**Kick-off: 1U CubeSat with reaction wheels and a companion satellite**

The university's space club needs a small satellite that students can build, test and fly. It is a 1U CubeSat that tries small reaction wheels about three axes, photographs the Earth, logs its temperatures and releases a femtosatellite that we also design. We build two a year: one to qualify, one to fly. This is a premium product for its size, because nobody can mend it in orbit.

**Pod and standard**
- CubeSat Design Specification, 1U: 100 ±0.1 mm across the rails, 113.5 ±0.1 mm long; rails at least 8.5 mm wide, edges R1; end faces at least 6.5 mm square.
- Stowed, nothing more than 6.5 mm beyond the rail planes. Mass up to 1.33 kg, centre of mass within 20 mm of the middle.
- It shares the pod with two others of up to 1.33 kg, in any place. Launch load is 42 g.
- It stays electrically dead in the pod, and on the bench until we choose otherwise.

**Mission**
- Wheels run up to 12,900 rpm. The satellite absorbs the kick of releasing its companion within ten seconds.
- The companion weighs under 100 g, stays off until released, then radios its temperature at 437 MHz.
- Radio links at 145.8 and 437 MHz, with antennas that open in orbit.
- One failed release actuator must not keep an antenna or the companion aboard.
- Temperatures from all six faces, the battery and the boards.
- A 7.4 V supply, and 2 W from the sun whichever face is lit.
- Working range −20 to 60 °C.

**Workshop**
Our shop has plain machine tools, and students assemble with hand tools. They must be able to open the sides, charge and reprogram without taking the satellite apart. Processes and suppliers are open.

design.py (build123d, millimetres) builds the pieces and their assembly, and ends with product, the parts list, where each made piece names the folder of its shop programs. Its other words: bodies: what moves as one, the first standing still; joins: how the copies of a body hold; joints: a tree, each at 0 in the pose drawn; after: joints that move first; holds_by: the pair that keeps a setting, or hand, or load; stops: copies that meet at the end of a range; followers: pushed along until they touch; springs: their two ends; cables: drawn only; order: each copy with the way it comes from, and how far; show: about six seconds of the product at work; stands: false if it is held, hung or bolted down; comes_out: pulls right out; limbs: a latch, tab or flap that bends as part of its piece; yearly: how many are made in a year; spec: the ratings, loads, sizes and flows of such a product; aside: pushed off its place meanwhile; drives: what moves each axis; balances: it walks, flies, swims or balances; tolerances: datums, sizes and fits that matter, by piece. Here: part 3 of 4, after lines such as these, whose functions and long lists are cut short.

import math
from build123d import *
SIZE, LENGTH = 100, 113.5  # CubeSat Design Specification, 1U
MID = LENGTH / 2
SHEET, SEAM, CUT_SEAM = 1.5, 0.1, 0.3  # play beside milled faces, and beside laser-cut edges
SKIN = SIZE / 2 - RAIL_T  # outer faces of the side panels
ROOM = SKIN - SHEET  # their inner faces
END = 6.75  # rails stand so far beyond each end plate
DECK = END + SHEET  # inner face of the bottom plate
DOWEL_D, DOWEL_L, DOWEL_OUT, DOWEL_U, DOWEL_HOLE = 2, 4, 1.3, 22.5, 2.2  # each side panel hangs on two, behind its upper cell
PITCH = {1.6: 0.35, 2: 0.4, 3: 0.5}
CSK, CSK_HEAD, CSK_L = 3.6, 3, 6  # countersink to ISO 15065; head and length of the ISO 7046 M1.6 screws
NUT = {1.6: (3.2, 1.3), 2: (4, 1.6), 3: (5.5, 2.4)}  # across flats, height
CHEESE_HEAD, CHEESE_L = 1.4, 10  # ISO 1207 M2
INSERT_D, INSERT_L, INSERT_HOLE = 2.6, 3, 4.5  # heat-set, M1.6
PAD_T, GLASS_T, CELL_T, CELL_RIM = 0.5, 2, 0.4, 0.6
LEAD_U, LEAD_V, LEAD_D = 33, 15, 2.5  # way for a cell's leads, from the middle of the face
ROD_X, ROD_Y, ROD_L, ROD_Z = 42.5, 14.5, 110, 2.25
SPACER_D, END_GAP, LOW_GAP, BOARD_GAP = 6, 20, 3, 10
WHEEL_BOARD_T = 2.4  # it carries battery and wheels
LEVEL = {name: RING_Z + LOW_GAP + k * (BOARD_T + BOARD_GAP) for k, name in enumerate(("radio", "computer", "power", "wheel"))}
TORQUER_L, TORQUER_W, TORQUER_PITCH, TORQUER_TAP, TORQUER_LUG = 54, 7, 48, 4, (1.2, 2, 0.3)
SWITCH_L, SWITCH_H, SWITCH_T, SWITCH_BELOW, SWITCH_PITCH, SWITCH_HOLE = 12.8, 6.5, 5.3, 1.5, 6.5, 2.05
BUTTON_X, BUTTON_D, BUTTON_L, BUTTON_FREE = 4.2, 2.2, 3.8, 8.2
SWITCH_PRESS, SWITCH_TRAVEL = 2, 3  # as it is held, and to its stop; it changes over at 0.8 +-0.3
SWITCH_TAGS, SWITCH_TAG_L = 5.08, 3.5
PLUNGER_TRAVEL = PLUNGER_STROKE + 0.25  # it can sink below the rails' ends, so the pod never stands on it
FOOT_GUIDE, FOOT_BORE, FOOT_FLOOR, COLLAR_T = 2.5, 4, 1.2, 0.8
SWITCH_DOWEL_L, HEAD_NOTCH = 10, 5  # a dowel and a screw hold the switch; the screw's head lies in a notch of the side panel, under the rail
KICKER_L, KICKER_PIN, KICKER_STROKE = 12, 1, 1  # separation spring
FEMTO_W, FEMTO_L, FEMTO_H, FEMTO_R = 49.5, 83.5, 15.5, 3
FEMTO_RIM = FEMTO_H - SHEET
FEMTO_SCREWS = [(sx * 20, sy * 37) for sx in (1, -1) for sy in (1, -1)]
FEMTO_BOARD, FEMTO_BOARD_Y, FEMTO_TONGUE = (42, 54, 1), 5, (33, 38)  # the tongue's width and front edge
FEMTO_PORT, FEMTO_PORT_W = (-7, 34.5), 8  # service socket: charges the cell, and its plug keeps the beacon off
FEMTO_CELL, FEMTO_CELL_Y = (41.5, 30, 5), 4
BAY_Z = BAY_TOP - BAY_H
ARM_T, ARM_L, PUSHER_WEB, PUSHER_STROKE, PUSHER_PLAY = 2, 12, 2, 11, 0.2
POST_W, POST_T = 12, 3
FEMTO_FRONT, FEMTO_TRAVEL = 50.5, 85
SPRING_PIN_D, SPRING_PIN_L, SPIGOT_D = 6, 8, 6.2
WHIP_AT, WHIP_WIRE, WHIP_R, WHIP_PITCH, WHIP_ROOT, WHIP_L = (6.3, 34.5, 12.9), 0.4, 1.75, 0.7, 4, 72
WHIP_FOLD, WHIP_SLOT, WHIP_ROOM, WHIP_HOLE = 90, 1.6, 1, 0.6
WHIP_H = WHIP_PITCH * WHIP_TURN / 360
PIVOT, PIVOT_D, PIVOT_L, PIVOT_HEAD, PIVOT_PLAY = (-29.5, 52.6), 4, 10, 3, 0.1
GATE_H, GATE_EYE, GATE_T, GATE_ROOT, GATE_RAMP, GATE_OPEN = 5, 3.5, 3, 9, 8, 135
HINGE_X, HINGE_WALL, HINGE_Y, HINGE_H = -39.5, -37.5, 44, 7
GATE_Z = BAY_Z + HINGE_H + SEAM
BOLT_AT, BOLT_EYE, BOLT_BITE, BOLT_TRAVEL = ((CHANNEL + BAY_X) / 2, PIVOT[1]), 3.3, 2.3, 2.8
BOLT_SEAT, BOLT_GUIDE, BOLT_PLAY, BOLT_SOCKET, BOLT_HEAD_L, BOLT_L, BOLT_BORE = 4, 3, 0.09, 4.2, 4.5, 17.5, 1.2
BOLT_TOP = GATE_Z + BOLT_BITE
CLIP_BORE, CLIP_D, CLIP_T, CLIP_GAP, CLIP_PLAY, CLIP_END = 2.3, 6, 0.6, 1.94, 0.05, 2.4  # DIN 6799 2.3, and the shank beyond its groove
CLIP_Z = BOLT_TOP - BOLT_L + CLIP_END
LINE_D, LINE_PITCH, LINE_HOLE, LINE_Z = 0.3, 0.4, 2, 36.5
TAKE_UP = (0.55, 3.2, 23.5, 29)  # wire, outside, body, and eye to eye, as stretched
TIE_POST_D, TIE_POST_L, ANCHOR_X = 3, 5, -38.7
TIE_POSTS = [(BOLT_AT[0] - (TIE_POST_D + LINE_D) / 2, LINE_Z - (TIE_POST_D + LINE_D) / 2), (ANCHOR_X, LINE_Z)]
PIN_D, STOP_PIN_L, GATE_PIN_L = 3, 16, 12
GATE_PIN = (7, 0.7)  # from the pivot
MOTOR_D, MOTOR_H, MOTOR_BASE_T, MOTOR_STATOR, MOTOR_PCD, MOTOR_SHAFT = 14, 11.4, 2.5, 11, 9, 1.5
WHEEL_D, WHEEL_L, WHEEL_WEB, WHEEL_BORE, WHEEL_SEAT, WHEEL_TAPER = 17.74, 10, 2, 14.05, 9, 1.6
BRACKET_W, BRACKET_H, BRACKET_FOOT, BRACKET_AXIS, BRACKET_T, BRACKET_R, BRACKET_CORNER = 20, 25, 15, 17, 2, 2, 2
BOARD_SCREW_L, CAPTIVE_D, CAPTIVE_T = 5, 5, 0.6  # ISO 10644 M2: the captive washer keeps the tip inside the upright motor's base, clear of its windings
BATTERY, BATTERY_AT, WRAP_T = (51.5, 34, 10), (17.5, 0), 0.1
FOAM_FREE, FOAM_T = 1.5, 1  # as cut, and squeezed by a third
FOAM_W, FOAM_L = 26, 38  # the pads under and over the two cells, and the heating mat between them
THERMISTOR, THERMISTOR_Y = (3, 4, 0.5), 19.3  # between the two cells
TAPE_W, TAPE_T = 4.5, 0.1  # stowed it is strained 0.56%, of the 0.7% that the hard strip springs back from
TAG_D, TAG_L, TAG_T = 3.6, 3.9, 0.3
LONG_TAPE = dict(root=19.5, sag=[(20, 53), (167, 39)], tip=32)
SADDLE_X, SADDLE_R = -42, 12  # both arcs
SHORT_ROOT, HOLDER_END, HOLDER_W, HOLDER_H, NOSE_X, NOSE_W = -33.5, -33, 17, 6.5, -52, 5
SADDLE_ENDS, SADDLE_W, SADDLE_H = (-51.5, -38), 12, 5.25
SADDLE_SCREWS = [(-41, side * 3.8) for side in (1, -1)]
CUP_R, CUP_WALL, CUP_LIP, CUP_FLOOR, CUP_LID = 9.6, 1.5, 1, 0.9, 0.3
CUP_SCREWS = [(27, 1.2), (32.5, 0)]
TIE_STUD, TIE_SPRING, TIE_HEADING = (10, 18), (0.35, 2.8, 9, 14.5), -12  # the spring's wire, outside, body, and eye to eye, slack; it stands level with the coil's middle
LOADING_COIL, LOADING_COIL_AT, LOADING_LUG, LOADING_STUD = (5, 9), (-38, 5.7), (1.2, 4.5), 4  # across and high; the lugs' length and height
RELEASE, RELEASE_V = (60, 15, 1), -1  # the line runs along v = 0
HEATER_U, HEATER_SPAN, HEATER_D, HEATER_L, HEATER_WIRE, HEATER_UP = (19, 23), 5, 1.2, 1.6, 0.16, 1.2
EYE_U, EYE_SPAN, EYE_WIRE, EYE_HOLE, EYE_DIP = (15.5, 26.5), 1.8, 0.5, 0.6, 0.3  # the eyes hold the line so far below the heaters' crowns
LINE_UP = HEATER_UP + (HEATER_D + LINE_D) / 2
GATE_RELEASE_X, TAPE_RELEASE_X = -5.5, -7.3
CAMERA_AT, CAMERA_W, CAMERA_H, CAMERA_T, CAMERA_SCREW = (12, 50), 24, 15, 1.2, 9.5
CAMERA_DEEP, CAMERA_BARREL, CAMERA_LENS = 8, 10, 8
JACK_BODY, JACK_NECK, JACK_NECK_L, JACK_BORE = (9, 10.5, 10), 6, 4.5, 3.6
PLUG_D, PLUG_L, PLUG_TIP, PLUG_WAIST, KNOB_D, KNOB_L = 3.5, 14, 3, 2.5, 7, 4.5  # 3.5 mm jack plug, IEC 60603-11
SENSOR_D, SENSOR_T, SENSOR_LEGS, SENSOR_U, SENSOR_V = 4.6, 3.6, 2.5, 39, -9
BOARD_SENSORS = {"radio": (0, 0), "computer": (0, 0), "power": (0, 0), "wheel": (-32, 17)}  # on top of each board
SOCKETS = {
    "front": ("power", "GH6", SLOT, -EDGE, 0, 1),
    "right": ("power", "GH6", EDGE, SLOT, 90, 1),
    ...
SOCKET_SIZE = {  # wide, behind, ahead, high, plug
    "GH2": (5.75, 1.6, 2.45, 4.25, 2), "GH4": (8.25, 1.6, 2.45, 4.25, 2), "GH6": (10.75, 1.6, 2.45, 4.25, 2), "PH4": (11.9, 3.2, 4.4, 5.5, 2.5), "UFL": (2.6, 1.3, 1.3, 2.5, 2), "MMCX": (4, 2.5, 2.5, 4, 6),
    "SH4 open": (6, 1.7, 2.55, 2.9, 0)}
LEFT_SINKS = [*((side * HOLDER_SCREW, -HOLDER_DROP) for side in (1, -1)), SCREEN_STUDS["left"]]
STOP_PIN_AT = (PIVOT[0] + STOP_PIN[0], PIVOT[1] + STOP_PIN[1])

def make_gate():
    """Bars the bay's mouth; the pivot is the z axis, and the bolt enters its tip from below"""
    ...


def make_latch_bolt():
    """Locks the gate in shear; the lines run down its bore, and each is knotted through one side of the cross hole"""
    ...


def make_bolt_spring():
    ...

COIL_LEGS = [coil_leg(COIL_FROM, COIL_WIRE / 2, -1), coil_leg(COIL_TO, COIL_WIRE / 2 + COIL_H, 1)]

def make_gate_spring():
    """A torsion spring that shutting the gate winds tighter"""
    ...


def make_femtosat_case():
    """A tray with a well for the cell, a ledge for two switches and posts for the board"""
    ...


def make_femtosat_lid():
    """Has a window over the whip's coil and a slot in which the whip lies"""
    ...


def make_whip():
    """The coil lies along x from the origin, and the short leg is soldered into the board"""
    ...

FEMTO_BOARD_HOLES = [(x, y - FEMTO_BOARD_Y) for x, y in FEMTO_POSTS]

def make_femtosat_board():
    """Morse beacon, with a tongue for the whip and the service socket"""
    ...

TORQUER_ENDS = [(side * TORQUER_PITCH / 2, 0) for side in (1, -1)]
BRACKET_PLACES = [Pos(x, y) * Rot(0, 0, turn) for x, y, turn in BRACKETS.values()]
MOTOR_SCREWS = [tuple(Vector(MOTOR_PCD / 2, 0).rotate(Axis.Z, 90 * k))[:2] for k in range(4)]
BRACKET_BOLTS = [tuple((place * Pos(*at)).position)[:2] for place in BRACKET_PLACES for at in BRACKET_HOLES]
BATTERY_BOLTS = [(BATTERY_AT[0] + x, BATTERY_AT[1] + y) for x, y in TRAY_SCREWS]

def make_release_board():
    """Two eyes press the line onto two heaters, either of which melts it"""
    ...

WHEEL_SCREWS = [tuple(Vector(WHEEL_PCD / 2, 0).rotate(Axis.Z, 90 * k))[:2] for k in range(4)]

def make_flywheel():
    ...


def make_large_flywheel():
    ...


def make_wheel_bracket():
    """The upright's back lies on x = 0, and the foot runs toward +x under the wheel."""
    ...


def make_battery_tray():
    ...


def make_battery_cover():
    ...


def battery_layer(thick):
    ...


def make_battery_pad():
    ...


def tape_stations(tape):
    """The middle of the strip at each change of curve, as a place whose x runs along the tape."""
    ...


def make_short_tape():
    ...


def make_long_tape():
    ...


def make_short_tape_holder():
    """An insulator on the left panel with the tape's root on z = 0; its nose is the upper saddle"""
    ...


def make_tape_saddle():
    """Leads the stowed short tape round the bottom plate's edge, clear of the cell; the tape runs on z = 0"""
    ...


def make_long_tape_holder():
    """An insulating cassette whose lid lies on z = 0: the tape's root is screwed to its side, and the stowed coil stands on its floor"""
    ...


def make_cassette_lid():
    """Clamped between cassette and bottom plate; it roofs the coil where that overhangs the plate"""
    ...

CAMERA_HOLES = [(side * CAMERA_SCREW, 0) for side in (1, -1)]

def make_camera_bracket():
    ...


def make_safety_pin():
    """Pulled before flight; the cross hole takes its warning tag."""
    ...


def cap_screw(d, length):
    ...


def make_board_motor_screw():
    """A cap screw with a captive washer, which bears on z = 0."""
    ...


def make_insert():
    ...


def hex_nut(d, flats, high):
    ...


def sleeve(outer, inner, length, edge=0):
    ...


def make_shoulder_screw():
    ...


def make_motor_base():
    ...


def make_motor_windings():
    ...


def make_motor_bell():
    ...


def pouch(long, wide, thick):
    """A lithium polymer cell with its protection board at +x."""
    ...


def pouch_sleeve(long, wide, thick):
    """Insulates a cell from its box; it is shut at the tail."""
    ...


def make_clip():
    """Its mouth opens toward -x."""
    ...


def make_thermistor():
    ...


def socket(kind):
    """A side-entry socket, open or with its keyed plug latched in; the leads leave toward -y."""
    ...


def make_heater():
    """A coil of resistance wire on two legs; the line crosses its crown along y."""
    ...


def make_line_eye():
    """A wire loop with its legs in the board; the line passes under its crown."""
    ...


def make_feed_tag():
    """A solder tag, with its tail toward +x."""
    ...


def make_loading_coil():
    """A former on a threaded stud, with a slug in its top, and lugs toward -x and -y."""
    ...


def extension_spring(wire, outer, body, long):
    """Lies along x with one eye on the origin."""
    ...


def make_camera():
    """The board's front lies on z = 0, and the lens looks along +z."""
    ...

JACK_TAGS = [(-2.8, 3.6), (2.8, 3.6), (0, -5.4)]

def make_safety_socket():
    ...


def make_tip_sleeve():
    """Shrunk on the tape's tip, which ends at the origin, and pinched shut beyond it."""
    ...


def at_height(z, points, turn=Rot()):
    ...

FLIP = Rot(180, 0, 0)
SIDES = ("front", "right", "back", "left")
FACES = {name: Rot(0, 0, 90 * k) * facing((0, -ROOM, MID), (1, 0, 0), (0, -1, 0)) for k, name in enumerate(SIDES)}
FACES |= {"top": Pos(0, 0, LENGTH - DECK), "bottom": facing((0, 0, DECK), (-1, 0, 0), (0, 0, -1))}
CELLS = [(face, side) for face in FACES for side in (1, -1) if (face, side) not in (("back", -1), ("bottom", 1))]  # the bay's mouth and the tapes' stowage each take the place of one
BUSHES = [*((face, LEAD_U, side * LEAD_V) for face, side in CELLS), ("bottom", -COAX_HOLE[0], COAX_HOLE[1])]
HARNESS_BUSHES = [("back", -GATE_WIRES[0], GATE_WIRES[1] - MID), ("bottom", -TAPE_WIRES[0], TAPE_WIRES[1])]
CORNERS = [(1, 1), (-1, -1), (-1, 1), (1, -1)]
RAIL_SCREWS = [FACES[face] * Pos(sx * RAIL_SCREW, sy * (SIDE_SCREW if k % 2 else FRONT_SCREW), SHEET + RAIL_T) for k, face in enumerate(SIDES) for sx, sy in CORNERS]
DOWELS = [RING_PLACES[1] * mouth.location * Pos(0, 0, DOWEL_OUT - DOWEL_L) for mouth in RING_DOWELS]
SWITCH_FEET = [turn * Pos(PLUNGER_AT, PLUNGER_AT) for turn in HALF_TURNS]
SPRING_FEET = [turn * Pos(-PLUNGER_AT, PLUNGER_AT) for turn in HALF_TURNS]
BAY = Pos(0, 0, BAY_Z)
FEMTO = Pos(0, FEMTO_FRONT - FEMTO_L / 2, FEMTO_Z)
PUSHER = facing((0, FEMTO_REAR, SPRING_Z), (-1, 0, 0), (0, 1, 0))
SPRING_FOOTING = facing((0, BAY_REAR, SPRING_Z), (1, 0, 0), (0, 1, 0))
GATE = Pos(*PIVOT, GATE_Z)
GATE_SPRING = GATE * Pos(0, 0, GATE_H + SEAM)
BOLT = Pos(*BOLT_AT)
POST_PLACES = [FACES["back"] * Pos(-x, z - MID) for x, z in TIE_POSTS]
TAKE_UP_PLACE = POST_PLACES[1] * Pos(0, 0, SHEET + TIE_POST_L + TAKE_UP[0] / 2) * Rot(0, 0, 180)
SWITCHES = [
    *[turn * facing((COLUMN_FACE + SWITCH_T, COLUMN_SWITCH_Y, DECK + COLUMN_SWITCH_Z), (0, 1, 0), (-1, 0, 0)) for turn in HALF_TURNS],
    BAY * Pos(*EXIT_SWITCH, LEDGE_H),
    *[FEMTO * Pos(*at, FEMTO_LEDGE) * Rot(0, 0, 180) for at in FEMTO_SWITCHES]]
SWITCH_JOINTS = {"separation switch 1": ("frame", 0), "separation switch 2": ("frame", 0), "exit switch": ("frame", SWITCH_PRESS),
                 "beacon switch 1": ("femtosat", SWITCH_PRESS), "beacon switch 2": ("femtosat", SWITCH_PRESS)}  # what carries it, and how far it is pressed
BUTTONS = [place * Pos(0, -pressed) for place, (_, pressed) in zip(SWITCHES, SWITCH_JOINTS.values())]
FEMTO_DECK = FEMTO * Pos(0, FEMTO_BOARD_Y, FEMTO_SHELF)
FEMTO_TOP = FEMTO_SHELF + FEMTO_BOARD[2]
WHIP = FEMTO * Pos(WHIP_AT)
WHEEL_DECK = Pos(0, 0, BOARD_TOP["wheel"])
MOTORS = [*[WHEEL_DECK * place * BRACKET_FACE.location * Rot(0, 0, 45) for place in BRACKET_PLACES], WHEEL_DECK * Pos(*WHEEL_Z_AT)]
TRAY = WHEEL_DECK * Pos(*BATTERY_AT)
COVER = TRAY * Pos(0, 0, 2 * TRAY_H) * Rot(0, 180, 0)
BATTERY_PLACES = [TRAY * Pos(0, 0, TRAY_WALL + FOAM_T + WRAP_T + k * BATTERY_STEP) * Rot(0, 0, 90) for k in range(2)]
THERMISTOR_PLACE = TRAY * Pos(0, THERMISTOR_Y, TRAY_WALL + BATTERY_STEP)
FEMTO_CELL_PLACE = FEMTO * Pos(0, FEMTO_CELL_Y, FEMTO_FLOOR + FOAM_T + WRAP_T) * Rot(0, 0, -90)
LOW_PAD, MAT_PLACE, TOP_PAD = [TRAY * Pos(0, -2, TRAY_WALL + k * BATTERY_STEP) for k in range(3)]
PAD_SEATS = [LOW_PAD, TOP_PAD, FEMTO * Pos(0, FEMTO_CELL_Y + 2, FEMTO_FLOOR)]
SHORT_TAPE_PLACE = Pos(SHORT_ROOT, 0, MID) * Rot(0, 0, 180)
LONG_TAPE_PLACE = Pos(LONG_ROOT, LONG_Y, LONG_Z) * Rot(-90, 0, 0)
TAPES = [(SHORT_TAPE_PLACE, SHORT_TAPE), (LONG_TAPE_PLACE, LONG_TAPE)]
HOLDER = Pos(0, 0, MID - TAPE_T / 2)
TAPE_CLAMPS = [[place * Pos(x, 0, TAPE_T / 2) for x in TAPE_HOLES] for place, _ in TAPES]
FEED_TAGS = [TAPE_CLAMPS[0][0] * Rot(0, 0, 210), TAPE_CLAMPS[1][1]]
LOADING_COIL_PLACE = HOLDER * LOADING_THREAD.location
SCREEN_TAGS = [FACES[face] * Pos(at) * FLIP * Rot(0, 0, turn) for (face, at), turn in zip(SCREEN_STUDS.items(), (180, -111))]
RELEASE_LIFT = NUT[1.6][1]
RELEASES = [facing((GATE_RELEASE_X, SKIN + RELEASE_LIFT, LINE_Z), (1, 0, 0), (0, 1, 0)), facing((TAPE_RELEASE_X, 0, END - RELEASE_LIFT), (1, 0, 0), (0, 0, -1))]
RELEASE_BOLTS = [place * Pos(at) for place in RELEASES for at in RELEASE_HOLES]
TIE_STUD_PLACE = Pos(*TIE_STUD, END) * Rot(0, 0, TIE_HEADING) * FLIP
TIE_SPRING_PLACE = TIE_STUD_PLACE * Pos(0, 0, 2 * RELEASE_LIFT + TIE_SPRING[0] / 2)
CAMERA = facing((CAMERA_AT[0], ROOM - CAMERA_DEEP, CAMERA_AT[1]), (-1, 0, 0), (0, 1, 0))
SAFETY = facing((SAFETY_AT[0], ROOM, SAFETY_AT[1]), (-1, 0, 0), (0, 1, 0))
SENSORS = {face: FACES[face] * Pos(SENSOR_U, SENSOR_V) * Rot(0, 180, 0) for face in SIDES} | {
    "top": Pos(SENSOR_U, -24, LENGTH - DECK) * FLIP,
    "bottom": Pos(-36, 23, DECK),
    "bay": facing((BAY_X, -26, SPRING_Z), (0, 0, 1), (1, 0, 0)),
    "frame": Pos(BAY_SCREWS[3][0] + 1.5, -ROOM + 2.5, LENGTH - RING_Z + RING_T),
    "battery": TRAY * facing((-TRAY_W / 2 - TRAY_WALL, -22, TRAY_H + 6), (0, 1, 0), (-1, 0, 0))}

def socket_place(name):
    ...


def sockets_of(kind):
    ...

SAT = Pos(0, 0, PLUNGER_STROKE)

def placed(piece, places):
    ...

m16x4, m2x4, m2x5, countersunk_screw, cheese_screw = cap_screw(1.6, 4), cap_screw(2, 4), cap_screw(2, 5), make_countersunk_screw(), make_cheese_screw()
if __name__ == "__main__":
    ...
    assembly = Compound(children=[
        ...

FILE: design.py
        SAT * GATE * make_gate(),  # Latch gate-1
        SAT * GATE_SPRING * make_gate_spring(),  # Gate spring-1
        SAT * BAY * Pos(*PIVOT, HINGE_H) * make_shoulder_screw(),  # Gate pivot, thread lock-1
        SAT * BAY * Pos(*STOP_PIN_AT) * sleeve(PIN_D, 0, STOP_PIN_L, 0.2),  # Stop pin-1
        SAT * GATE * Pos(*GATE_PIN) * sleeve(PIN_D, 0, GATE_PIN_L, 0.2),  # Gate pin-1
        SAT * BOLT * Pos(0, 0, BOLT_TOP) * make_latch_bolt(),  # Latch bolt-1
        SAT * BOLT * Pos(0, 0, CLIP_Z + CLIP_T) * make_bolt_spring(),  # Bolt spring-1
        SAT * BOLT * Pos(0, 0, CLIP_Z) * Rot(0, 0, 90) * make_clip(),  # Bolt clip-1
        SAT * POST_PLACES[0] * FLIP * cap_screw(2, 8),  # Tie post screw-1
        *placed(sleeve(TIE_POST_D, 2.1, TIE_POST_L), [p * Pos(0, 0, SHEET) for p in POST_PLACES]),  # Tie post
        *placed(hex_nut(2, *NUT[2]), [POST_PLACES[0] * Pos(0, 0, SHEET + TIE_POST_L), POST_PLACES[1] * FLIP]),  # Tie post nut, thread lock
        SAT * TAKE_UP_PLACE * extension_spring(*TAKE_UP),  # Take-up spring-1
        SAT * TAKE_UP_PLACE * Pos(0, 0, TAKE_UP[0] / 2) * cheese_screw,  # Anchor screw-1

        SAT * FEMTO * make_femtosat_case(),  # Femtosat case-1
        SAT * FEMTO * Pos(0, 0, FEMTO_RIM) * make_femtosat_lid(),  # Femtosat lid-1
        *placed(countersunk_screw, [FEMTO * p for p in at_height(FEMTO_H, FEMTO_SCREWS)]),  # Femtosat lid screw, thread lock
        SAT * FEMTO_DECK * make_femtosat_board(),  # Femtosat board-1
        *placed(m16x4, [FEMTO_DECK * p for p in at_height(FEMTO_BOARD[2], FEMTO_BOARD_HOLES)]),  # Femtosat board screw, thread lock
        SAT * FEMTO_CELL_PLACE * pouch(*FEMTO_CELL),  # Femtosat cell-1
        SAT * FEMTO_CELL_PLACE * pouch_sleeve(*FEMTO_CELL),  # Femtosat insulator-1
        SAT * WHIP * make_whip(),  # Whip antenna-1
        SAT * FEMTO * Pos(*FEMTO_PORT, FEMTO_TOP) * Rot(0, 0, 180) * socket("SH4 open"),  # Femtosat socket-1

        *placed(make_wheel_bracket(), [WHEEL_DECK * p for p in BRACKET_PLACES]),  # Wheel bracket
        *placed(cap_screw(2, 8), [WHEEL_DECK * p for p in at_height(BRACKET_T, BRACKET_BOLTS)]),  # Bracket screw
        *placed(hex_nut(2, *NUT[2]), at_height(LEVEL["wheel"], BRACKET_BOLTS, FLIP)),  # Bracket nut, thread lock
        *placed(make_motor_base(), MOTORS),  # Wheel motor base
        *placed(make_motor_windings(), MOTORS),  # Wheel motor stator
        *placed(make_motor_bell(), MOTORS),  # Wheel motor rotor
        *placed(m2x4, [m * p for m in MOTORS[:2] for p in at_height(-BRACKET_T, MOTOR_SCREWS, FLIP)]),  # Motor screw, thread lock
        *placed(make_board_motor_screw(), [MOTORS[2] * p for p in at_height(-WHEEL_BOARD_T, MOTOR_SCREWS, FLIP)]),  # Board motor screw, thread lock
        SAT * MOTORS[0] * Pos(0, 0, MOTOR_H) * make_large_flywheel(),  # Large flywheel-1
        *placed(make_flywheel(), [m * Pos(0, 0, MOTOR_H) for m in MOTORS[1:]]),  # Flywheel
        *placed(m2x4, [m * p for m in MOTORS for p in at_height(MOTOR_H + WHEEL_WEB, WHEEL_SCREWS[::2])]),  # Flywheel screw, thread lock
        SAT * TRAY * make_battery_tray(),  # Battery tray-1
        SAT * COVER * make_battery_cover(),  # Battery cover-1
        *placed(pouch(*BATTERY), BATTERY_PLACES),  # Battery cell
        *placed(pouch_sleeve(*BATTERY), BATTERY_PLACES),  # Battery insulator
        SAT * THERMISTOR_PLACE * make_thermistor(),  # Battery thermistor-1
        SAT * MAT_PLACE * battery_layer(FOAM_T),  # Battery heating mat-1
        *placed(make_battery_pad(), [place * Pos(0, 0, (FOAM_T - FOAM_FREE) / 2) for place in PAD_SEATS]),  # Battery pad
        *placed(cap_screw(2, 20), at_height(LEVEL["wheel"], BATTERY_BOLTS, FLIP)),  # Battery screw, thread lock

        SAT * SHORT_TAPE_PLACE * make_short_tape(),  # Short tape antenna-1
        SAT * LONG_TAPE_PLACE * make_long_tape(),  # Long tape antenna-1
        *placed(make_tip_sleeve(), [place * tape_stations(tape)[-1] for place, tape in TAPES]),  # Tip sleeve
        SAT * HOLDER * make_short_tape_holder(),  # Short tape holder-1
        SAT * Pos(0, 0, END - CUP_LID) * make_long_tape_holder(),  # Long tape holder-1
        SAT * Pos(0, 0, END - CUP_LID) * make_cassette_lid(),  # Cassette lid-1
        *placed(make_insert(), [place * Pos(0, 0, -TAPE_T) for clamps in TAPE_CLAMPS for place in clamps]),  # Tape insert
        SAT * Pos(0, 0, END - SADDLE_H) * make_tape_saddle(),  # Tape saddle-1
        *placed(make_feed_tag(), FEED_TAGS),  # Feed tag
        *placed(sleeve(4, 1.7, TAG_T), [TAPE_CLAMPS[0][1], TAPE_CLAMPS[1][0]]),  # Tape washer
        *placed(m16x4, [place * Pos(0, 0, TAG_T) for clamps in TAPE_CLAMPS for place in clamps]),  # Tape screw
        SAT * LOADING_COIL_PLACE * make_loading_coil(),  # Loading coil-1
        *placed(countersunk_screw, [FACES["left"] * p for p in at_height(SHEET, LEFT_SINKS[:2])]),  # Short holder screw
        *placed(countersunk_screw, at_height(DECK, CUP_SCREWS)),  # Long holder screw
        *placed(cap_screw(1.6, 6), at_height(DECK, SADDLE_SCREWS)),  # Saddle screw
        *placed(make_feed_tag(), SCREEN_TAGS),  # Screen tag
        *placed(countersunk_screw, [p * Pos(0, 0, -SHEET) * FLIP for p in SCREEN_TAGS]),  # Screen screw
        *placed(hex_nut(1.6, *NUT[1.6]), [p * Pos(0, 0, TAG_T) for p in SCREEN_TAGS]),  # Screen nut, thread lock
        SAT * TIE_STUD_PLACE * Pos(0, 0, -SHEET) * FLIP * countersunk_screw,  # Tie stud-1
        *placed(hex_nut(1.6, *NUT[1.6]), [TIE_STUD_PLACE * Pos(0, 0, z) for z in (0, RELEASE_LIFT, 2 * RELEASE_LIFT + TIE_SPRING[0])]),  # Tie stud nut, thread lock
        SAT * TIE_SPRING_PLACE * extension_spring(*TIE_SPRING),  # Tie spring-1
        *placed(make_release_board(), RELEASES),  # Release board
        *placed(make_heater(), [place * Pos(u, 0, RELEASE[2]) * Rot(0, 0, 90) for place in RELEASES for u in HEATER_U]),  # Heater coil
        *placed(make_line_eye(), [place * Pos(u, 0, RELEASE[2]) * Rot(0, 0, 90) for place in RELEASES for u in EYE_U]),  # Line eye
        *placed(countersunk_screw, [p * Pos(0, 0, -RELEASE_LIFT - SHEET) * FLIP for p in RELEASE_BOLTS]),  # Release screw
        *placed(hex_nut(1.6, *NUT[1.6]), [p * Pos(0, 0, z) for z in (-RELEASE_LIFT, RELEASE[2]) for p in RELEASE_BOLTS]),  # Release nut, thread lock

        SAT * CAMERA * make_camera_bracket(),  # Camera bracket-1
        SAT * CAMERA * make_camera(),  # Camera-1
        *placed(m16x4, [CAMERA * p for p in at_height(-CAMERA_T, CAMERA_HOLES, FLIP)]),  # Camera screw, thread lock
        *placed(countersunk_screw, [CAMERA * p for p in at_height(CAMERA_DEEP + SHEET, CAMERA_HOLES)]),  # Camera bracket screw, thread lock
        SAT * SAFETY * make_safety_socket(),  # Safety socket-1
        SAT * SAFETY * Pos(0, 0, SHEET) * hex_nut(JACK_NECK, 8, 1.8),  # Safety socket nut-1
        SAT * SAFETY * Pos(0, 0, JACK_NECK_L) * make_safety_pin(),  # Safety pin-1
    ])


# ======== The product
def point(place, x=0, y=0, z=0):
    return [round(v, 3) for v in (SAT * place * Pos(x, y, z)).position]


def way(place, x=0, y=0, z=1):
    return [round(v, 4) for v in (place * Pos(x, y, z)).position - place.position]


def some(name, *numbers):
    return [f"{name}-{k}" for k in numbers]


def run_of(name, count, first=1):
    return some(name, *range(first, first + count))


def made(folder, material="aluminium 6061-T6", finish="aluminium", **more):
    return {"folder": folder, "material": material, "finish": finish, **more}


def bought(name, material, finish, grams, **more):
    return {"bought": name, "material": material, "finish": finish, "grams": grams, **more}


def thread(male, d, start, end, pitch=None):
    return {"male": male, "d": d, "pitch": pitch or PITCH[d], "from": list(start), "to": list(end)}


def standard(name):
    return {"bought": name, "finish": "stainless steel"}


def mouth(name, across=0):
    """Where the leads enter a socket's plug."""
    _, _, ahead, high, plug = SOCKET_SIZE[SOCKETS[name][1]]
    return (socket_place(name) * Pos(across, -ahead - plug, high / 2)).position


def cable(d, finish, *corners, body="frame", place=Pos()):
    """Straight runs from corner to corner, with bends of a little over three diameters."""
    corners = [(place * Pos(Vector(c))).position for c in corners]
    runs = [(b - a).normalized() for a, b in zip(corners, corners[1:])]
    stations = [(corners[0], runs[0])]
    for corner, before, after in zip(corners[1:], runs, runs[1:]):
        back = 3.2 * d * math.tan(math.radians(before.get_angle(after)) / 2)
        stations += [(corner - before * back, before), (corner + after * back, after)]
    stations.append((corners[-1], runs[-1]))
    return {"d": d, "finish": finish, "through": [[body, point(Pos(at)), [round(v, 4) for v in heading]] for at, heading in stations]}


def sensor_legs(name):
    return (SENSORS[name] * Pos(0, SENSOR_D / 2 + SENSOR_LEGS, SENSOR_T / 2)).position


def into(name, back, across=0):
    """The last corner of a cable, so far in front of its plug, and its end."""
    end = mouth(name, across)
    return end + Vector(way(socket_place(name), 0, -back, 0)), end


PAIR, THIN, BARE, COAX, BUNDLE, HARNESS = 1.2, 0.8, 0.5, 1.13, 1.4, 2.1  # the last is five cores of 0.76
CELL_BACK = SKIN + PAD_T + GLASS_T


def on_side(k, *corners):
    """From the front's corner shaft to that of another side."""
    return [Vector(corner).rotate(Axis.Z, 90 * k) for corner in corners]


# Each side's leads lie in a hairpin in their corner shaft, so the panel can be held 45 off while it is plugged in
HAIRPINS = {1: (-42.5, 42), -1: (-40.5, 79)}  # of the upper and the lower cell: how deep in the shaft, and where it turns
SIDE_LEADS = [lead for k, face in enumerate(SIDES) for lead in (
    *[cable(PAIR, "red plastic", *on_side(k, (LEAD_U, -CELL_BACK, MID + side * LEAD_V), (LEAD_U, y, MID + side * LEAD_V), (LEAD_U, y, z), (LEAD_U + 9, y, z)), *into(face, 9, side * 1.25 - 1.25))
      for side, (y, z) in HAIRPINS.items() if (face, side) in CELLS],
    cable(THIN, "white plastic", sensor_legs(face), *on_side(k, (SENSOR_U, SENSOR_T / 2 - ROOM, 78), (SENSOR_U + 5, -42.5, 78)), *into(face, 11, 2.5)))]
END_LEADS = [
    *[cable(PAIR, "red plastic", (LEAD_U, side * LEAD_V, LENGTH - END + PAD_T + GLASS_T), (LEAD_U, side * LEAD_V, 100.8 - 0.7 * side), (37, -37 + side, 100.8 - 0.7 * side), *into("top", 5, side * 1.25 + 1.25)) for side in (1, -1)],
    cable(THIN, "white plastic", sensor_legs("top"), (SENSOR_U, -39.5, sensor_legs("top").Z), *into("top", 7, -2.5)),
    cable(PAIR, "red plastic", (-LEAD_U, -LEAD_V, END - PAD_T - GLASS_T), (-LEAD_U, -LEAD_V, 13.5), (-37.8, -5, 13.5), (-37.8, 15, 13.5), (-35, 38, 16), *into("bottom", 4)),
    cable(THIN, "white plastic", sensor_legs("bottom"), (-36, 31, sensor_legs("bottom").Z), (-40, 33, 19), (-38, 40, 30), *into("bottom", 6, -2.5))]


def tag(k, x, beyond=0, aside=0):
    """A place by the tips of a microswitch's tags: common is at x = -SWITCH_TAGS, and normally closed at +SWITCH_TAGS."""
    return (SWITCHES[k] * Pos(x, -SWITCH_BELOW - SWITCH_TAG_L - beyond, SWITCH_T / 2 + aside)).position


SWITCH_LEADS = [cable(THIN, "blue plastic", *corners) for corners in (
    *[run for k in (0, 1) for run in (
        (tag(k, -SWITCH_TAGS), tag(k, -SWITCH_TAGS, 1.5), tag(k, -4.5, 10, 3.5), *into(f"separation {k + 1}", 4, 0.6)),
        (tag(k, SWITCH_TAGS, -1, 0.6), tag(k, 3, -1, 1.3), tag(k, -2.3, -1, 1.3), tag(k, -3, 12, 2.6), *into(f"separation {k + 1}", 5.5, -0.6)))],
    (tag(2, SWITCH_TAGS, -0.5), tag(2, 20, -0.5), (35.6, -38, 25), *into("exit", 6, 0.6)),
    (tag(2, -SWITCH_TAGS, -0.5, 0.6), tag(2, -3, -0.5, 1.4), tag(2, 18.5, -0.5, 1.4), (34.4, -38, 26), *into("exit", 6, -0.6)),
    *[(tip, (tip.X, 31 - k, tip.Z), (-33.5 - k, 31 - k, tip.Z), (-33.5 - k, 38 - k, tip.Z), *into("safety", 6 - k, 0.6 - 1.2 * (1 - k)))
      for k in (0, 1) for tip in [(SAFETY * Pos(*JACK_TAGS[1 - k], -JACK_BODY[2] - 3.5)).position]])]
POLES = ((-1, "red plastic"), (1, "black plastic"))
BATTERY_ENDS = [(place * Pos(BATTERY[0] / 2, 0, BATTERY[2] / 2)).position for place in BATTERY_PLACES]
BATTERY_LEADS = [cable(PAIR, colour, end + (pole, 0, 0), (end.X + pole, 41.5 - pole, end.Z), (SOCKETS["battery"][2] + across + pole, 38.5 - pole, end.Z - 6 * k), *into("battery", 6 - pole, -across - pole))
                 for k, (end, across) in enumerate(zip(BATTERY_ENDS, (-2, 2))) for pole, colour in POLES]
MOTOR_LEADS = [(m * Rot(0, 0, turn) * Pos(MOTOR_D / 2 - 2.2, 0, MOTOR_BASE_T / 2)).position for m, turn in zip(MOTORS, (-45, 135, -45))]
MAT_END = (MAT_PLACE * Pos(-2.8, FOAM_L / 2, FOAM_T / 2)).position
THERMISTOR_END = (THERMISTOR_PLACE * Pos(0, THERMISTOR[1] / 2, FOAM_T / 2)).position
COIL_LUGS = [(LOADING_COIL_PLACE * Rot(0, 0, turn) * Pos(LOADING_COIL[0] / 2 + LOADING_LUG[0], 0, LOADING_LUG[1])).position for turn in (180, 270)]
FEED_TAIL, _, *SCREEN_TAILS = [(place * Pos(TAG_L - 0.6, 0, TAG_T)).position for place in FEED_TAGS + SCREEN_TAGS]
# The gate's two lines, from the bolt's lower end round the first post, under both eyes and over both heaters, to the take-up spring
LINE_Y = SKIN + RELEASE_LIFT + RELEASE[2] + LINE_UP
LINE_BEND = [(Pos(TIE_POSTS[0][0], BOLT_AT[1], TIE_POSTS[0][1]) * Rot(0, -angle, 0) * Pos((TIE_POST_D + LINE_D) / 2 / math.cos(math.radians(22.5)))).position for angle in (22.5, 67.5)]
LINE_RUNS = [[*[Vector(at) + (0, aside, 0) for at in ((*BOLT_AT, BOLT_TOP - BOLT_L), (*BOLT_AT, GATE_Z + GATE_H), *LINE_BEND)],
              *[(GATE_RELEASE_X + u, LINE_Y - EYE_DIP * (u in EYE_U), LINE_Z + aside) for u in sorted(EYE_U + HEATER_U, reverse=True)],
              (TAKE_UP_PLACE * Pos(TAKE_UP[3] + TAKE_UP[1] / 2)).position + (0, 0, aside)] for aside in (LINE_PITCH / 2, -LINE_PITCH / 2)]
FEMTO_PADS = {"cell": [(5, -19), (7, -19)], "switch": [(side * 13.5, -19) for side in (1, -1)]}
FEMTO_TAGS = [(FEMTO.inverse() * Pos(tag(k, side * SWITCH_TAGS))).position for k in (4, 3) for side in (-1, 1)]  # in the order in which the current passes them

LOCKED = ", thread lock"
SCREW_CSK = bought("countersunk screw ISO 7046 M1.6x6, A2", "stainless steel", "stainless steel", 0.1, threads=[thread(True, 1.6, (0, 0, 0.8 - CSK / 2), (0, 0, -CSK_L))])
SCREW_CHEESE = bought(f"slotted cheese head screw ISO 1207 M2x{CHEESE_L}, A2", "stainless steel", "stainless steel", 0.35, threads=[thread(True, 2, (0, 0, 0), (0, 0, -CHEESE_L))])
MOTOR = "brushless outrunner motor 1104, 8700 KV, 7.4 V 3 A, two preloaded ball bearings, sensorless"
MICROSWITCH = "subminiature microswitch with long-stroke pin plunger and sliding contact, 13 x 6, pretravel 0.8, travel 3, 1.2 N, 0.1 A"
KICKER = "spring plunger M3 x 12, pin, slot, steel, 1.5 to 4 N"
JACK = "audio jack socket 3.5 mm, mono, switched, panel"
BUS_SOCKET, BUS_THROUGH = "pin header, female 2x16, 2.54 mm pitch, 8.5 mm high, 3 A", "stack-through pin header, female 2x16, 2.54 mm pitch, 9 mm tails, 3 A"
CONNECTORS = {"GH2": "Connector 2-way", "GH4": "Connector 4-way", "GH6": "Connector 6-way", "PH4": "Battery connector", "UFL": "Coaxial connector", "MMCX": "Coaxial connector, side entry",
              "PIN5": "Charging socket", "PIN6": "Programming socket"}
CONNECTOR = {name: f"{CONNECTORS[entry[1]]}-{sockets_of(entry[1]).index(name) + 1}" for name, entry in SOCKETS.items()}
PANEL = {face: f"{face.capitalize()} {'panel' if face in SIDES else 'plate'}-1" for face in FACES}
BOARD = {name: f"{name.capitalize()} board-1" for name in LEVEL}
SENSOR = {name: f"Temperature sensor-{k}" for k, name in enumerate(SENSORS, 1)}
BOARD_SENSOR = {name: f"Board sensor-{k}" for k, name in enumerate(BOARD_SENSORS, 1)}
BUS = {name: ["Bus socket-1", "Bus socket pins-1"] if k == 0 else [f"Stacking connector-{k}", f"Stacking connector pins-{k}"] for k, name in enumerate(LEVEL)}
BUSH_FACES = {f"{name}-{k}": bush[0] for name, bushes in (("Lead bush", BUSHES), ("Harness bush", HARNESS_BUSHES)) for k, bush in enumerate(bushes, 1)}
WHEELS = ("wheel x", "wheel y", "wheel z")
FLYWHEELS = ("Large flywheel-1", "Flywheel-1", "Flywheel-2")
TAPE_COPIES = ("Short tape antenna-1", "Long tape antenna-1")

OUT = {face: way(place) for face, place in FACES.items()}
IN = {face: [-v for v in out] for face, out in OUT.items()}
ABOVE, BELOW = OUT["top"], OUT["bottom"]


def put(copies, side=ABOVE, travel=20):
    return {"put": [copies] if isinstance(copies, str) else copies, "from": side, "travel": travel}


def first(copy):
    return {"put": [copy]}


def group(name, *steps):
    return {"group": name, "steps": list(steps)}


def switch_parts(k):
    return [f"Microswitch-{k}", f"Microswitch button-{k}", f"Microswitch terminals-{k}"]


def panel_steps(face):
    """The bare panel, its cells layer by layer, and its sensor."""
    numbers = [k for k, (where, _) in enumerate(CELLS, 1) if where == face]
    bushes = [copy for copy, where in BUSH_FACES.items() if where == face]
    return [first(PANEL[face]), put(bushes, IN[face]), *[put(some(layer, *numbers), OUT[face]) for layer in ("Cell pad", "Cell backing", "Solar cell")], put(SENSOR[face], IN[face])]


def board_steps(name):
    return [first(BOARD[name]), put(BUS[name]), put(BOARD_SENSOR[name]), *[put(copies, side) for side, up in ((ABOVE, 1), (BELOW, -1)) if (copies := [CONNECTOR[s] for s, e in SOCKETS.items() if e[0] == name and e[5] == up])]]


def release_steps(k, face):
    return [put(run_of("Release screw", 2, 2 * k - 1), IN[face]), put(run_of("Release nut" + LOCKED, 2, 2 * k - 1), OUT[face]), put(f"Release board-{k}", OUT[face]),
            put(run_of("Heater coil", 2, 2 * k - 1) + run_of("Line eye", 2, 2 * k - 1), OUT[face]), put(run_of("Release nut" + LOCKED, 2, 2 * k + 3), OUT[face])]


def wheel_steps(k):
    axis, screws = way(MOTORS[k - 1]), run_of("Motor screw" + LOCKED, 4, 4 * k - 3) if k < 3 else run_of("Board motor screw" + LOCKED, 4)
    return [put(some("Wheel motor base", k) + some("Wheel motor stator", k) + some("Wheel motor rotor", k), ABOVE, 30), put(screws, [-v for v in axis], 8),
            put(FLYWHEELS[k - 1], axis, 12), put(run_of("Flywheel screw" + LOCKED, 2, 2 * k - 1), axis, 8)]


def tape_limb(name, piece, k, root, fold):
    place = TAPES[k - 1][0]
    return {"name": name, "of": piece, "box": [[root.position.X, -TAPE_W, -2 * SIZE], [2 * SIZE, TAPE_W, TAPE_W]], "at": point(place * root), "axis": way(place, 0, 1, 0), "range": [0, fold], "with": [f"Tip sleeve-{k}"]}


def screen_steps(k, face):
    return [put(f"Screen screw-{k}", OUT[face]), put(f"Screen tag-{k}", IN[face]), put(f"Screen nut{LOCKED}-{k}", IN[face])]


def rail_steps(k):
    """A rail goes on over the two panels that meet at its corner, and is screwed at once."""
    sx, sy = CORNERS[k - 1]
    rail = (run_of("Rail", 2) + run_of("Mirrored rail", 2))[k - 1]
    screws = {n: place for n, place in enumerate(RAIL_SCREWS, 1) if place.position.X * sx > 0 and place.position.Y * sy > 0}
    return [put(rail, [sx, sy, 0]), *[put(some("Rail screw" + LOCKED, *[n for n, place in screws.items() if way(place) == out]), out) for out in ([sx, 0, 0], [0, sy, 0])]]


product = {
    "name": "1U CubeSat microsatellite with reaction wheels and a femtosatellite ejector",
    "yearly": 2,
    "pieces": {
        "Rail": made("rail"),
        "Mirrored rail": made("mirrored_rail"),
        "Frame ring": made("frame_ring"),
        "Panel dowel": standard(f"ISO2338 {DOWEL_D}x{DOWEL_L}"),
        "Front panel": made("front_panel"),
        "Right panel": made("right_panel"),
        "Back panel": made("back_panel"),
        "Left panel": made("left_panel"),
        "Top plate": made("top_plate"),
        "Bottom plate": made("bottom_plate"),
        "Rail screw, thread lock": SCREW_CSK,
        "Cell pad": made("cell_pad", "silicone", "light grey rubber"),
        "Cell backing": bought("float glass 2 mm, cut 76 x 42 with cropped corners, drilled, edges ground", "glass", "#8fc4d4 plastic", 14.7),
        "Solar cell": bought("triple-junction solar cell 2.35 V 1 W with cover glass, 75 x 41, cropped corners", "germanium and glass", "#2a1f2b plastic", 3.6),
        "Lead bush": bought("silicone feed-through bush for a 2.5 hole, bore 1.6", "silicone", "white rubber", 0.01),
        "Harness bush": bought("silicone feed-through bush for a 5 hole, bore 4", "silicone", "white rubber", 0.025),
        "Temperature sensor": bought("one-wire temperature sensor DS18B20, TO-92", "epoxy", "black plastic", 0.2),
        "Stack rod": standard(f"ROD M3x{ROD_L}"),
        "Rod washer": standard("ISO7089 M3"),
        "Rod nut, thread lock": standard("ISO4032 M3"),
        **{name: bought(f"aluminium round spacer M3 x {long}, plain, outside 6", "aluminium", "plain aluminium", 0.055 * long) for name, long in (("End spacer", END_GAP), ("Board spacer", BOARD_GAP), ("Short spacer", LOW_GAP))},
        **{f"{name.capitalize()} board": made(f"{name}_board", "FR4", "green plastic") for name in (*LEVEL, "release", "femtosat")},
        "Bus socket": bought(BUS_SOCKET, "pbt, glass-filled", "black plastic", 1.2),
        "Bus socket pins": bought(BUS_SOCKET, "phosphor bronze, gold flash", "gold", 0.4),
        "Stacking connector": bought(BUS_THROUGH, "pbt, glass-filled", "black plastic", 1.2),
        "Stacking connector pins": bought(BUS_THROUGH, "phosphor bronze, gold flash", "gold", 1.2),
        **{f"Connector {n}-way": bought(f"JST GH latching connector, {n}-way, side-entry socket with keyed plug, 1 A", "pa9t", "#e8e0c8 plastic", 0.1 + 0.05 * n) for n in (2, 4, 6)},
        "Battery connector": bought("JST PH connector, 4-way, side-entry socket with keyed plug, 2 A", "pa6t", "white plastic", 0.8),
        "Coaxial connector": bought("U.FL coaxial connector, 50 ohm, socket with angled plug", "brass", "gold", 0.1),
        "Coaxial connector, side entry": bought("MMCX coaxial connector, 50 ohm, side-entry socket with straight snap-in plug", "brass", "gold", 0.8),
        "Charging socket": bought("angled pin socket, female 1x5, 2.54 mm pitch, one way blanked, 3 A", "pbt, glass-filled", "black plastic", 0.45),
        "Programming socket": bought("angled pin socket, female 1x6, 2 mm pitch, one way blanked, 1 A", "pbt, glass-filled", "black plastic", 0.25),
        "Board sensor": bought("one-wire temperature sensor DS18B20Z, SO-8", "epoxy", "black plastic", 0.07),
        "Torque rod": bought("magnetorquer rod 7 x 54, 33 ohm, 0.1 A m2 at 3.3 V", "copper on nickel iron", "copper", 14, threads=[thread(False, 2, (x, y, 0), (x, y, TORQUER_TAP)) for x, y in TORQUER_ENDS]),
        "Torque rod screw, thread lock": standard("ISO4762 M2x5"),
        "Torque coil": bought("magnetorquer air coil 54 x 48 x 3, self-bonded, 28 ohm, 0.07 A m2 at 3.3 V", "copper", "copper", 15),

        "Switch foot": made("switch_foot"),
        "Switch plunger": made("switch_plunger", "stainless steel 303", "stainless steel"),
        "Plunger spring": made("plunger_spring", "stainless steel 304", "stainless steel"),
        "Switch column": made("switch_column"),
        "Column screw, thread lock": standard("ISO4762 M2x16"),
        "Spring foot": made("spring_foot"),
        "Foot screw, thread lock": standard("ISO4762 M2x5"),
        "Separation spring body, thread lock": bought(KICKER, "mild steel", "blackened steel", 0.41, threads=[thread(True, 3, (0, 0, -KICKER_L), (0, 0, 0))]),
        "Separation spring pin": bought(KICKER, "hardened steel", "hardened steel", 0.015),
        "Microswitch": bought(MICROSWITCH, "pbt", "black plastic", 0.45),
        "Microswitch button": bought(MICROSWITCH, "acetal", "red plastic", 0.03),
        "Microswitch terminals": bought(MICROSWITCH, "brass", "silver-plated", 0.066),
        "Switch screw, thread lock": standard("ISO4762 M2x10"),
        "Foot switch screw, thread lock": SCREW_CHEESE,
        "Foot switch dowel": standard(f"ISO2338 {DOWEL_D}x{SWITCH_DOWEL_L}"),

        "Bay": made("bay"),
        "Bay lid": made("bay_lid"),
        "Bay screw, thread lock": standard("ISO4762 M2x10"),
        "Spring guide pin": standard(f"ISO2338 {SPRING_PIN_D}x{SPRING_PIN_L}"),
        "Ejector spring": made("ejector_spring", "stainless steel 304", "stainless steel"),
        "Pusher": made("pusher", "acetal (POM)", "white plastic"),
        "Latch gate": made("latch_gate"),
        "Gate spring": made("gate_spring", "stainless spring steel 301", "stainless steel", flexible=True),
        "Gate pivot, thread lock": bought("shoulder screw 4 x 10, M3, 12.9", "alloy steel 12.9", "blackened steel", 2.1, threads=[thread(True, 3, (0, 0, -1.5), (0, 0, -7))]),
        "Stop pin": standard(f"ISO2338 {PIN_D}x{STOP_PIN_L}"),
        "Gate pin": standard(f"ISO2338 {PIN_D}x{GATE_PIN_L}"),
        "Latch bolt": made("latch_bolt", "stainless steel 303", "stainless steel"),
        "Bolt spring": made("bolt_spring", "stainless steel 304", "stainless steel"),
        "Bolt clip": standard(f"DIN6799 {CLIP_BORE}"),
        "Tie post screw": standard("ISO4762 M2x8"),
        "Tie post": bought(f"brass round spacer M2 x {TIE_POST_L}, plain, outside {TIE_POST_D}", "brass, nickel-plated", "nickel", 0.15),
        "Tie post nut, thread lock": standard("ISO4032 M2"),
        "Take-up spring": bought("extension spring 0.55 x 3.2 x 25 with two eyes, 1.4 N/mm, 11.5 N when stretched 7", "stainless steel 302", "stainless steel", 0.5),
        "Anchor screw": SCREW_CHEESE,

        "Femtosat case": made("femtosat_case", finish="gold anodised"),
        "Femtosat lid": made("femtosat_lid", finish="gold anodised"),
        "Femtosat lid screw, thread lock": SCREW_CSK,
        "Femtosat board screw, thread lock": standard("ISO4762 M1.6x4"),
        "Femtosat cell": bought("lithium polymer pouch cell 503040, 3.7 V, 600 mAh, with protection board", "foil pouch, lithium polymer", "silver foil", 12.75),
        "Femtosat insulator": bought("polyimide film sleeve 0.1, self-adhesive, 30 x 5 x 41.5", "polyimide", "#c8862a plastic", 0.4),
        "Whip antenna": made("whip", "stainless spring steel 301", "silver-plated", flexible=True),
        "Femtosat socket": bought("JST SH connector, 4-way, side-entry socket, 1 A", "pa46", "#e8e0c8 plastic", 0.08),

        "Wheel bracket": made("wheel_bracket", "aluminium 5052-H32"),
        "Bracket screw": standard("ISO4762 M2x8"),
        "Bracket nut, thread lock": standard("ISO4032 M2"),
        "Wheel motor base": bought(MOTOR, "aluminium 7075", "#c03a9a anodised", 1.1, threads=[thread(False, 2, (x, y, 0), (x, y, MOTOR_BASE_T)) for x, y in MOTOR_SCREWS]),
        "Wheel motor stator": bought(MOTOR, "copper on silicon steel", "copper", 2.2),
        "Wheel motor rotor": bought(MOTOR, "aluminium and steel", "grey anodised", 2.5, threads=[thread(False, 2, (x, y, MOTOR_H), (x, y, MOTOR_H - 2.6)) for x, y in WHEEL_SCREWS]),
        "Motor screw, thread lock": standard("ISO4762 M2x4"),
        "Board motor screw, thread lock": bought(f"socket head cap screw with captive washer ISO 10644 M2x{BOARD_SCREW_L}, A2", "stainless steel", "stainless steel", 0.35,
                                                 threads=[thread(True, 2, (0, 0, 0), (0, 0, CAPTIVE_T - BOARD_SCREW_L))]),
        "Flywheel": made("flywheel", "brass C360", "brass"),
        "Large flywheel": made("large_flywheel", "brass C360", "brass"),
        "Flywheel screw, thread lock": standard("ISO4762 M2x4"),
        "Battery tray": made("battery_tray"),
        "Battery cover": made("battery_cover"),
        "Battery cell": bought("lithium polymer pouch cell 103450, 3.7 V, 1800 mAh, with protection board", "foil pouch, lithium polymer", "silver foil", 34.85),
        "Battery insulator": bought("polyimide film sleeve 0.1, self-adhesive, 34 x 10 x 51.5", "polyimide", "#c8862a plastic", 0.65),
        "Battery thermistor": bought("film thermistor 10k NTC, B 3435, 3 x 4 x 0.5", "polyimide", "#c8862a plastic", 0.02),
        "Battery heating mat": bought("silicone heating mat 26 x 38 x 1, self-adhesive, 15 ohm, 4.4 V 1.3 W, with 45 C thermal cut-out", "silicone", "red rubber", 1.3),
        "Battery pad": made("battery_pad", "foam", "dark grey foam"),
        "Battery screw, thread lock": standard("ISO4762 M2x20"),

        "Short tape antenna": made("short_tape", "stainless spring steel 301", "silver-plated", flexible=True),
        "Long tape antenna": made("long_tape", "stainless spring steel 301", "silver-plated", flexible=True),
        "Tip sleeve": bought("heat-shrink sleeve 3.2 mm, 28 long", "polyolefin", "black plastic", 0.1),
        "Short tape holder": made("short_tape_holder", "acetal (POM)", "black plastic"),
        "Long tape holder": made("long_tape_holder", "acetal (POM)", "black plastic"),
        "Cassette lid": made("cassette_lid", "PET", "white plastic"),
        "Tape insert": {"bought": f"INSERT M1.6x{INSERT_L}", "finish": "brass"},
        "Tape saddle": made("tape_saddle", "acetal (POM)", "black plastic"),
        **dict.fromkeys(("Feed tag", "Screen tag"), bought("solder tag M1.6, 0.3 thick, tinned brass", "brass", "tin", 0.03)),
        "Tape washer": standard("ISO7089 M1.6"),
        "Loading coil": bought("slug-tuned RF inductor 5 x 9 on an M3 stud, 470 to 680 nH, Q 100", "copper on ceramic", "blue plastic", 0.6, threads=[thread(True, 3, (0, 0, 0), (0, 0, -LOADING_STUD))]),
        # Screws in or beside acetal take no thread lock: their heads, and the safety socket's nut, are staked with epoxy
        "Tape screw": standard("ISO4762 M1.6x4"),
        "Short holder screw": SCREW_CSK,
        "Long holder screw": SCREW_CSK,
        "Saddle screw": standard("ISO4762 M1.6x6"),
        "Screen screw": SCREW_CSK,
        "Screen nut, thread lock": standard("ISO4032 M1.6"),
        "Tie stud": SCREW_CSK,
        "Tie stud nut, thread lock": standard("ISO4032 M1.6"),
        "Tie spring": bought("extension spring 0.35 x 2.8 x 17 with two eyes, 0.35 N/mm, 2.5 N when stretched 6", "stainless steel 302", "stainless steel", 0.16),
        "Heater coil": bought("nichrome wire 34 AWG, 25.4 long, coiled, with crimped copper ends, 1.4 ohm, 0.5 A 0.35 W", "nichrome", "stainless steel", 0.005),
        "Line eye": bought("wire loop terminal 1.8 x 2.5, tinned copper 0.5", "copper", "tin", 0.012),
        "Release screw": SCREW_CSK,
        "Release nut, thread lock": standard("ISO4032 M1.6"),

        "Camera bracket": made("camera_bracket", finish="black anodised"),
        "Camera": bought("serial JPEG camera module 640 x 480 with lens, 5 V 0.4 W", "FR4 and plastic", "black plastic", 4),
        "Camera screw, thread lock": standard("ISO4762 M1.6x4"),
        "Camera bracket screw, thread lock": SCREW_CSK,
        "Safety socket": bought(JACK, "pa6, glass-filled, and brass", "black plastic", 1.2, threads=[thread(True, JACK_NECK, (0, 0, 0), (0, 0, JACK_NECK_L), 0.5)]),
        "Safety socket nut": bought("panel nut M6 x 0.5, 8 across flats", "brass, nickel-plated", "nickel", 0.42, threads=[thread(False, JACK_NECK, (0, 0, 0), (0, 0, 1.8), 0.5)]),
        "Safety pin": made("safety_pin", "aluminium 7075-T6", "red anodised"),
    },
    "bodies": {
        "frame": ["Bottom plate-1"],
        **{name: [f"Wheel motor rotor-{k}", FLYWHEELS[k - 1], *run_of("Flywheel screw" + LOCKED, 2, 2 * k - 1)] for k, name in enumerate(WHEELS, 1)},
        "femtosat": ["Femtosat case-1", "Femtosat lid-1", "Femtosat board-1", "Femtosat cell-1", "Femtosat insulator-1", "Battery pad-3", "Whip antenna-1", "Femtosat socket-1",
                     *some("Microswitch", 4, 5), *some("Microswitch terminals", 4, 5), *run_of("Switch screw" + LOCKED, 4, 3), *run_of("Femtosat lid screw" + LOCKED, 4), *run_of("Femtosat board screw" + LOCKED, 4)],
        "pusher": ["Pusher-1"],
        "gate": ["Latch gate-1", "Gate pin-1"],
        "bolt": ["Latch bolt-1", "Bolt clip-1"],
        "safety pin": ["Safety pin-1"],
        **{f"switch plunger {k}": [f"Switch plunger-{k}"] for k in (1, 2)},
        **{f"separation spring {k}": [f"Separation spring pin-{k}"] for k in (1, 2)},
        **{name: [f"Microswitch button-{k}"] for k, name in enumerate(SWITCH_JOINTS, 1)},
    },
    "joins": [
        *[[a, b, "glue"] for k, (face, _) in enumerate(CELLS, 1) for a, b in ((f"Cell pad-{k}", PANEL[face]), (f"Cell backing-{k}", f"Cell pad-{k}"), (f"Solar cell-{k}", f"Cell backing-{k}"))],
        *[[SENSOR[name], seat, "glue"] for name, seat in (PANEL | {"bay": "Bay-1", "frame": "Frame ring-2", "battery": "Battery cover-1"}).items()],
        *[[CONNECTOR[name], BOARD[entry[0]], "solder"] for name, entry in SOCKETS.items()],
        *[[copy, BOARD[name], "solder"] for name, copy in BOARD_SENSOR.items()],
        *[join for name, (housing, pins) in BUS.items() for join in ([pins, BOARD[name], "solder"], [pins, housing, "press"])],
        *[[f"{name}-{k}", f"Release board-{(k + 1) // 2}", "solder"] for name in ("Heater coil", "Line eye") for k in range(1, 5)],
        *[[copy, BOARD["computer"], "solder"] for copy in run_of("Torque rod", 2)], ["Torque coil-1", BOARD["computer"], "glue"],
        ["Whip antenna-1", "Femtosat board-1", "solder"], ["Femtosat socket-1", "Femtosat board-1", "solder"],
        *[[copy, "Frame ring-2", "press"] for copy in run_of("Panel dowel", len(DOWELS))],
        *[[f"Foot switch dowel-{k}", f"Switch column-{k}", "press"] for k in (1, 2)],
        ["Bolt clip-1", "Latch bolt-1", "snap"],
        ["Spring guide pin-1", "Bay-1", "press"], ["Stop pin-1", "Bay-1", "press"], ["Gate pin-1", "Latch gate-1", "press"],
        *[[copy, PANEL[face], "glue"] for copy, face in BUSH_FACES.items()],
        ["Battery pad-1", "Battery tray-1", "glue"], ["Battery thermistor-1", "Battery insulator-1", "glue"],
        *[[f"Battery insulator-{k}", other, "glue"] for k in (1, 2) for other in (f"Battery cell-{k}", f"Battery pad-{k}", "Battery heating mat-1")],
        ["Battery pad-3", "Femtosat case-1", "glue"], ["Femtosat insulator-1", "Battery pad-3", "glue"], ["Femtosat insulator-1", "Femtosat cell-1", "glue"],
        *[[f"Feed tag-{k}", tape, "solder"] for k, tape in enumerate(TAPE_COPIES, 1)],
        *[[f"Tape insert-{k}", f"{'Short' if k < 3 else 'Long'} tape holder-1", "press"] for k in range(1, 5)],
        ["Tip sleeve-1", "Short tape antenna-1", "glue"], ["Tip sleeve-2", "Long tape antenna-1", "glue"],  # shrunk on
    ],
    "joints": [
        *[{"name": name, "type": "hinge", "on": "frame", "moves": name, "at": point(place, z=MOTOR_H / 2), "axis": way(place)} for name, place in zip(WHEELS, MOTORS)],
        # The lines hold the bolt up until a heater parts both; the bolt's spring withdraws it, and then the gate's spring and the payload swing the gate open
        {"name": "bolt", "type": "slide", "on": "frame", "moves": "bolt", "at": point(BOLT, z=BOLT_TOP), "axis": BELOW, "range": [0, BOLT_TRAVEL], "holds_by": "load"},
        {"name": "gate", "type": "hinge", "on": "frame", "moves": "gate", "at": point(GATE), "axis": ABOVE, "range": [0, GATE_OPEN], "after": {"bolt": BOLT_TRAVEL}, "holds_by": ["Latch bolt-1", "Latch gate-1"]},
        {"name": "femtosat", "type": "slide", "on": "frame", "moves": "femtosat", "at": point(PUSHER), "axis": OUT["back"], "range": [0, FEMTO_TRAVEL], "comes_out": True, "after": {"bolt": BOLT_TRAVEL, "gate": GATE_OPEN}},
        {"name": "pusher", "type": "slide", "on": "frame", "moves": "pusher", "at": point(PUSHER), "axis": OUT["back"], "range": [0, PUSHER_STROKE]},
        # The socket's own contact spring holds the pin by its waist
        {"name": "safety pin", "type": "slide", "on": "frame", "moves": "safety pin", "at": point(SAFETY), "axis": OUT["back"], "range": [0, PLUG_L + 6], "comes_out": True},
        *[{"name": f"switch plunger {k}", "type": "slide", "on": "frame", "moves": f"switch plunger {k}", "at": point(p), "axis": ABOVE, "range": [0, PLUNGER_TRAVEL]} for k, p in enumerate(SWITCH_FEET, 1)],
        *[{"name": f"separation spring {k}", "type": "slide", "on": "frame", "moves": f"separation spring {k}", "at": point(p), "axis": ABOVE, "range": [0, KICKER_STROKE]} for k, p in enumerate(SPRING_FEET, 1)],
        *[{"name": name, "type": "slide", "on": carrier, "moves": name, "at": point(place, BUTTON_X, BUTTON_FREE, SWITCH_T / 2), "axis": way(place, 0, -1, 0), "range": [-pressed, SWITCH_TRAVEL - pressed]}
          for place, (name, (carrier, pressed)) in zip(BUTTONS, SWITCH_JOINTS.items())],
    ],
    "limbs": [tape_limb("short tape", "Short tape antenna-1", 1, Pos(SHORT_ROOT - SADDLE_X + SADDLE_R, 0, 0), 80), tape_limb("long tape", "Long tape antenna-1", 2, tape_stations(LONG_TAPE)[3], 30),
              {"name": "whip", "of": "Whip antenna-1", "box": [[WHIP_H - 1, -WHIP_L - 1, 0], [WHIP_H + 1, -WHIP_R - WHIP_WIRE, 2 * WHIP_R]], "at": point(WHIP, WHIP_H), "axis": OUT["left"], "range": [0, WHIP_FOLD],
               "after": {"bolt": BOLT_TRAVEL, "gate": GATE_OPEN, "femtosat": FEMTO_TRAVEL}}],
    "stops": [
        {"joint": "gate", "at": GATE_OPEN, "between": ["Latch gate-1", "Stop pin-1"]},
        *[{"joint": "bolt", "at": at, "between": ["Latch bolt-1", stop]} for at, stop in ((0, "Latch gate-1"), (BOLT_TRAVEL, "Bay-1"))],
        {"joint": "pusher", "at": PUSHER_STROKE, "between": ["Pusher-1", "Bay-1"]},
        *[{"joint": f"switch plunger {k}", "at": at, "between": [f"Switch plunger-{k}", stop]} for k in (1, 2) for at, stop in ((0, f"Switch foot-{k}"), (PLUNGER_TRAVEL, "Bottom plate-1"))],
    ],
    "followers": [
        {"joint": "pusher", "between": ["Pusher-1", "Femtosat case-1"], "toward": 1},  # it is the pusher that drives the payload, which coasts on at about 0.5 m/s
        *[{"joint": name, "between": [f"Microswitch button-{k}", f"Switch plunger-{k}" if k < 3 else "Pusher-1"], "toward": -1} for k, name in enumerate(SWITCH_JOINTS, 1)],
    ],
    "springs": [
        {"copy": "Ejector spring-1", "from": ["frame", point(SPRING_FOOTING, z=POST_T)], "to": ["pusher", point(PUSHER, z=-PUSHER_WEB)]},
        {"copy": "Gate spring-1", "from": ["frame", point(GATE_SPRING, *COIL_LEGS[0][1])], "to": ["gate", point(GATE_SPRING, *COIL_LEGS[1][1])]},
        {"copy": "Bolt spring-1", "from": ["frame", point(BOLT, z=BAY_Z)], "to": ["bolt", point(BOLT, z=CLIP_Z + CLIP_T)]},
        *[{"copy": f"Plunger spring-{k}", "from": ["frame", point(p, z=END)], "to": [f"switch plunger {k}", point(p, z=FOOT_FLOOR + COLLAR_T)]} for k, p in enumerate(SWITCH_FEET, 1)],
    ],
    # The wheels run between 3,500 and 12,900 rpm, where their back-EMF can be read, and never through zero; the torquers take up their bias and the tip-off
    # Wheel x is set to the end of its band before the payload leaves, and takes the kick in 3 s; the torquers then unload it
    "drives": [{"joint": name, "by": [f"Wheel motor stator-{k}", f"Wheel motor rotor-{k}"], "rated": 0.00074, "peak": 0.0016, "speed": 12900 * 6} for k, name in enumerate(WHEELS, 1)],
    "balances": True,  # it flies free
    "stands": False,
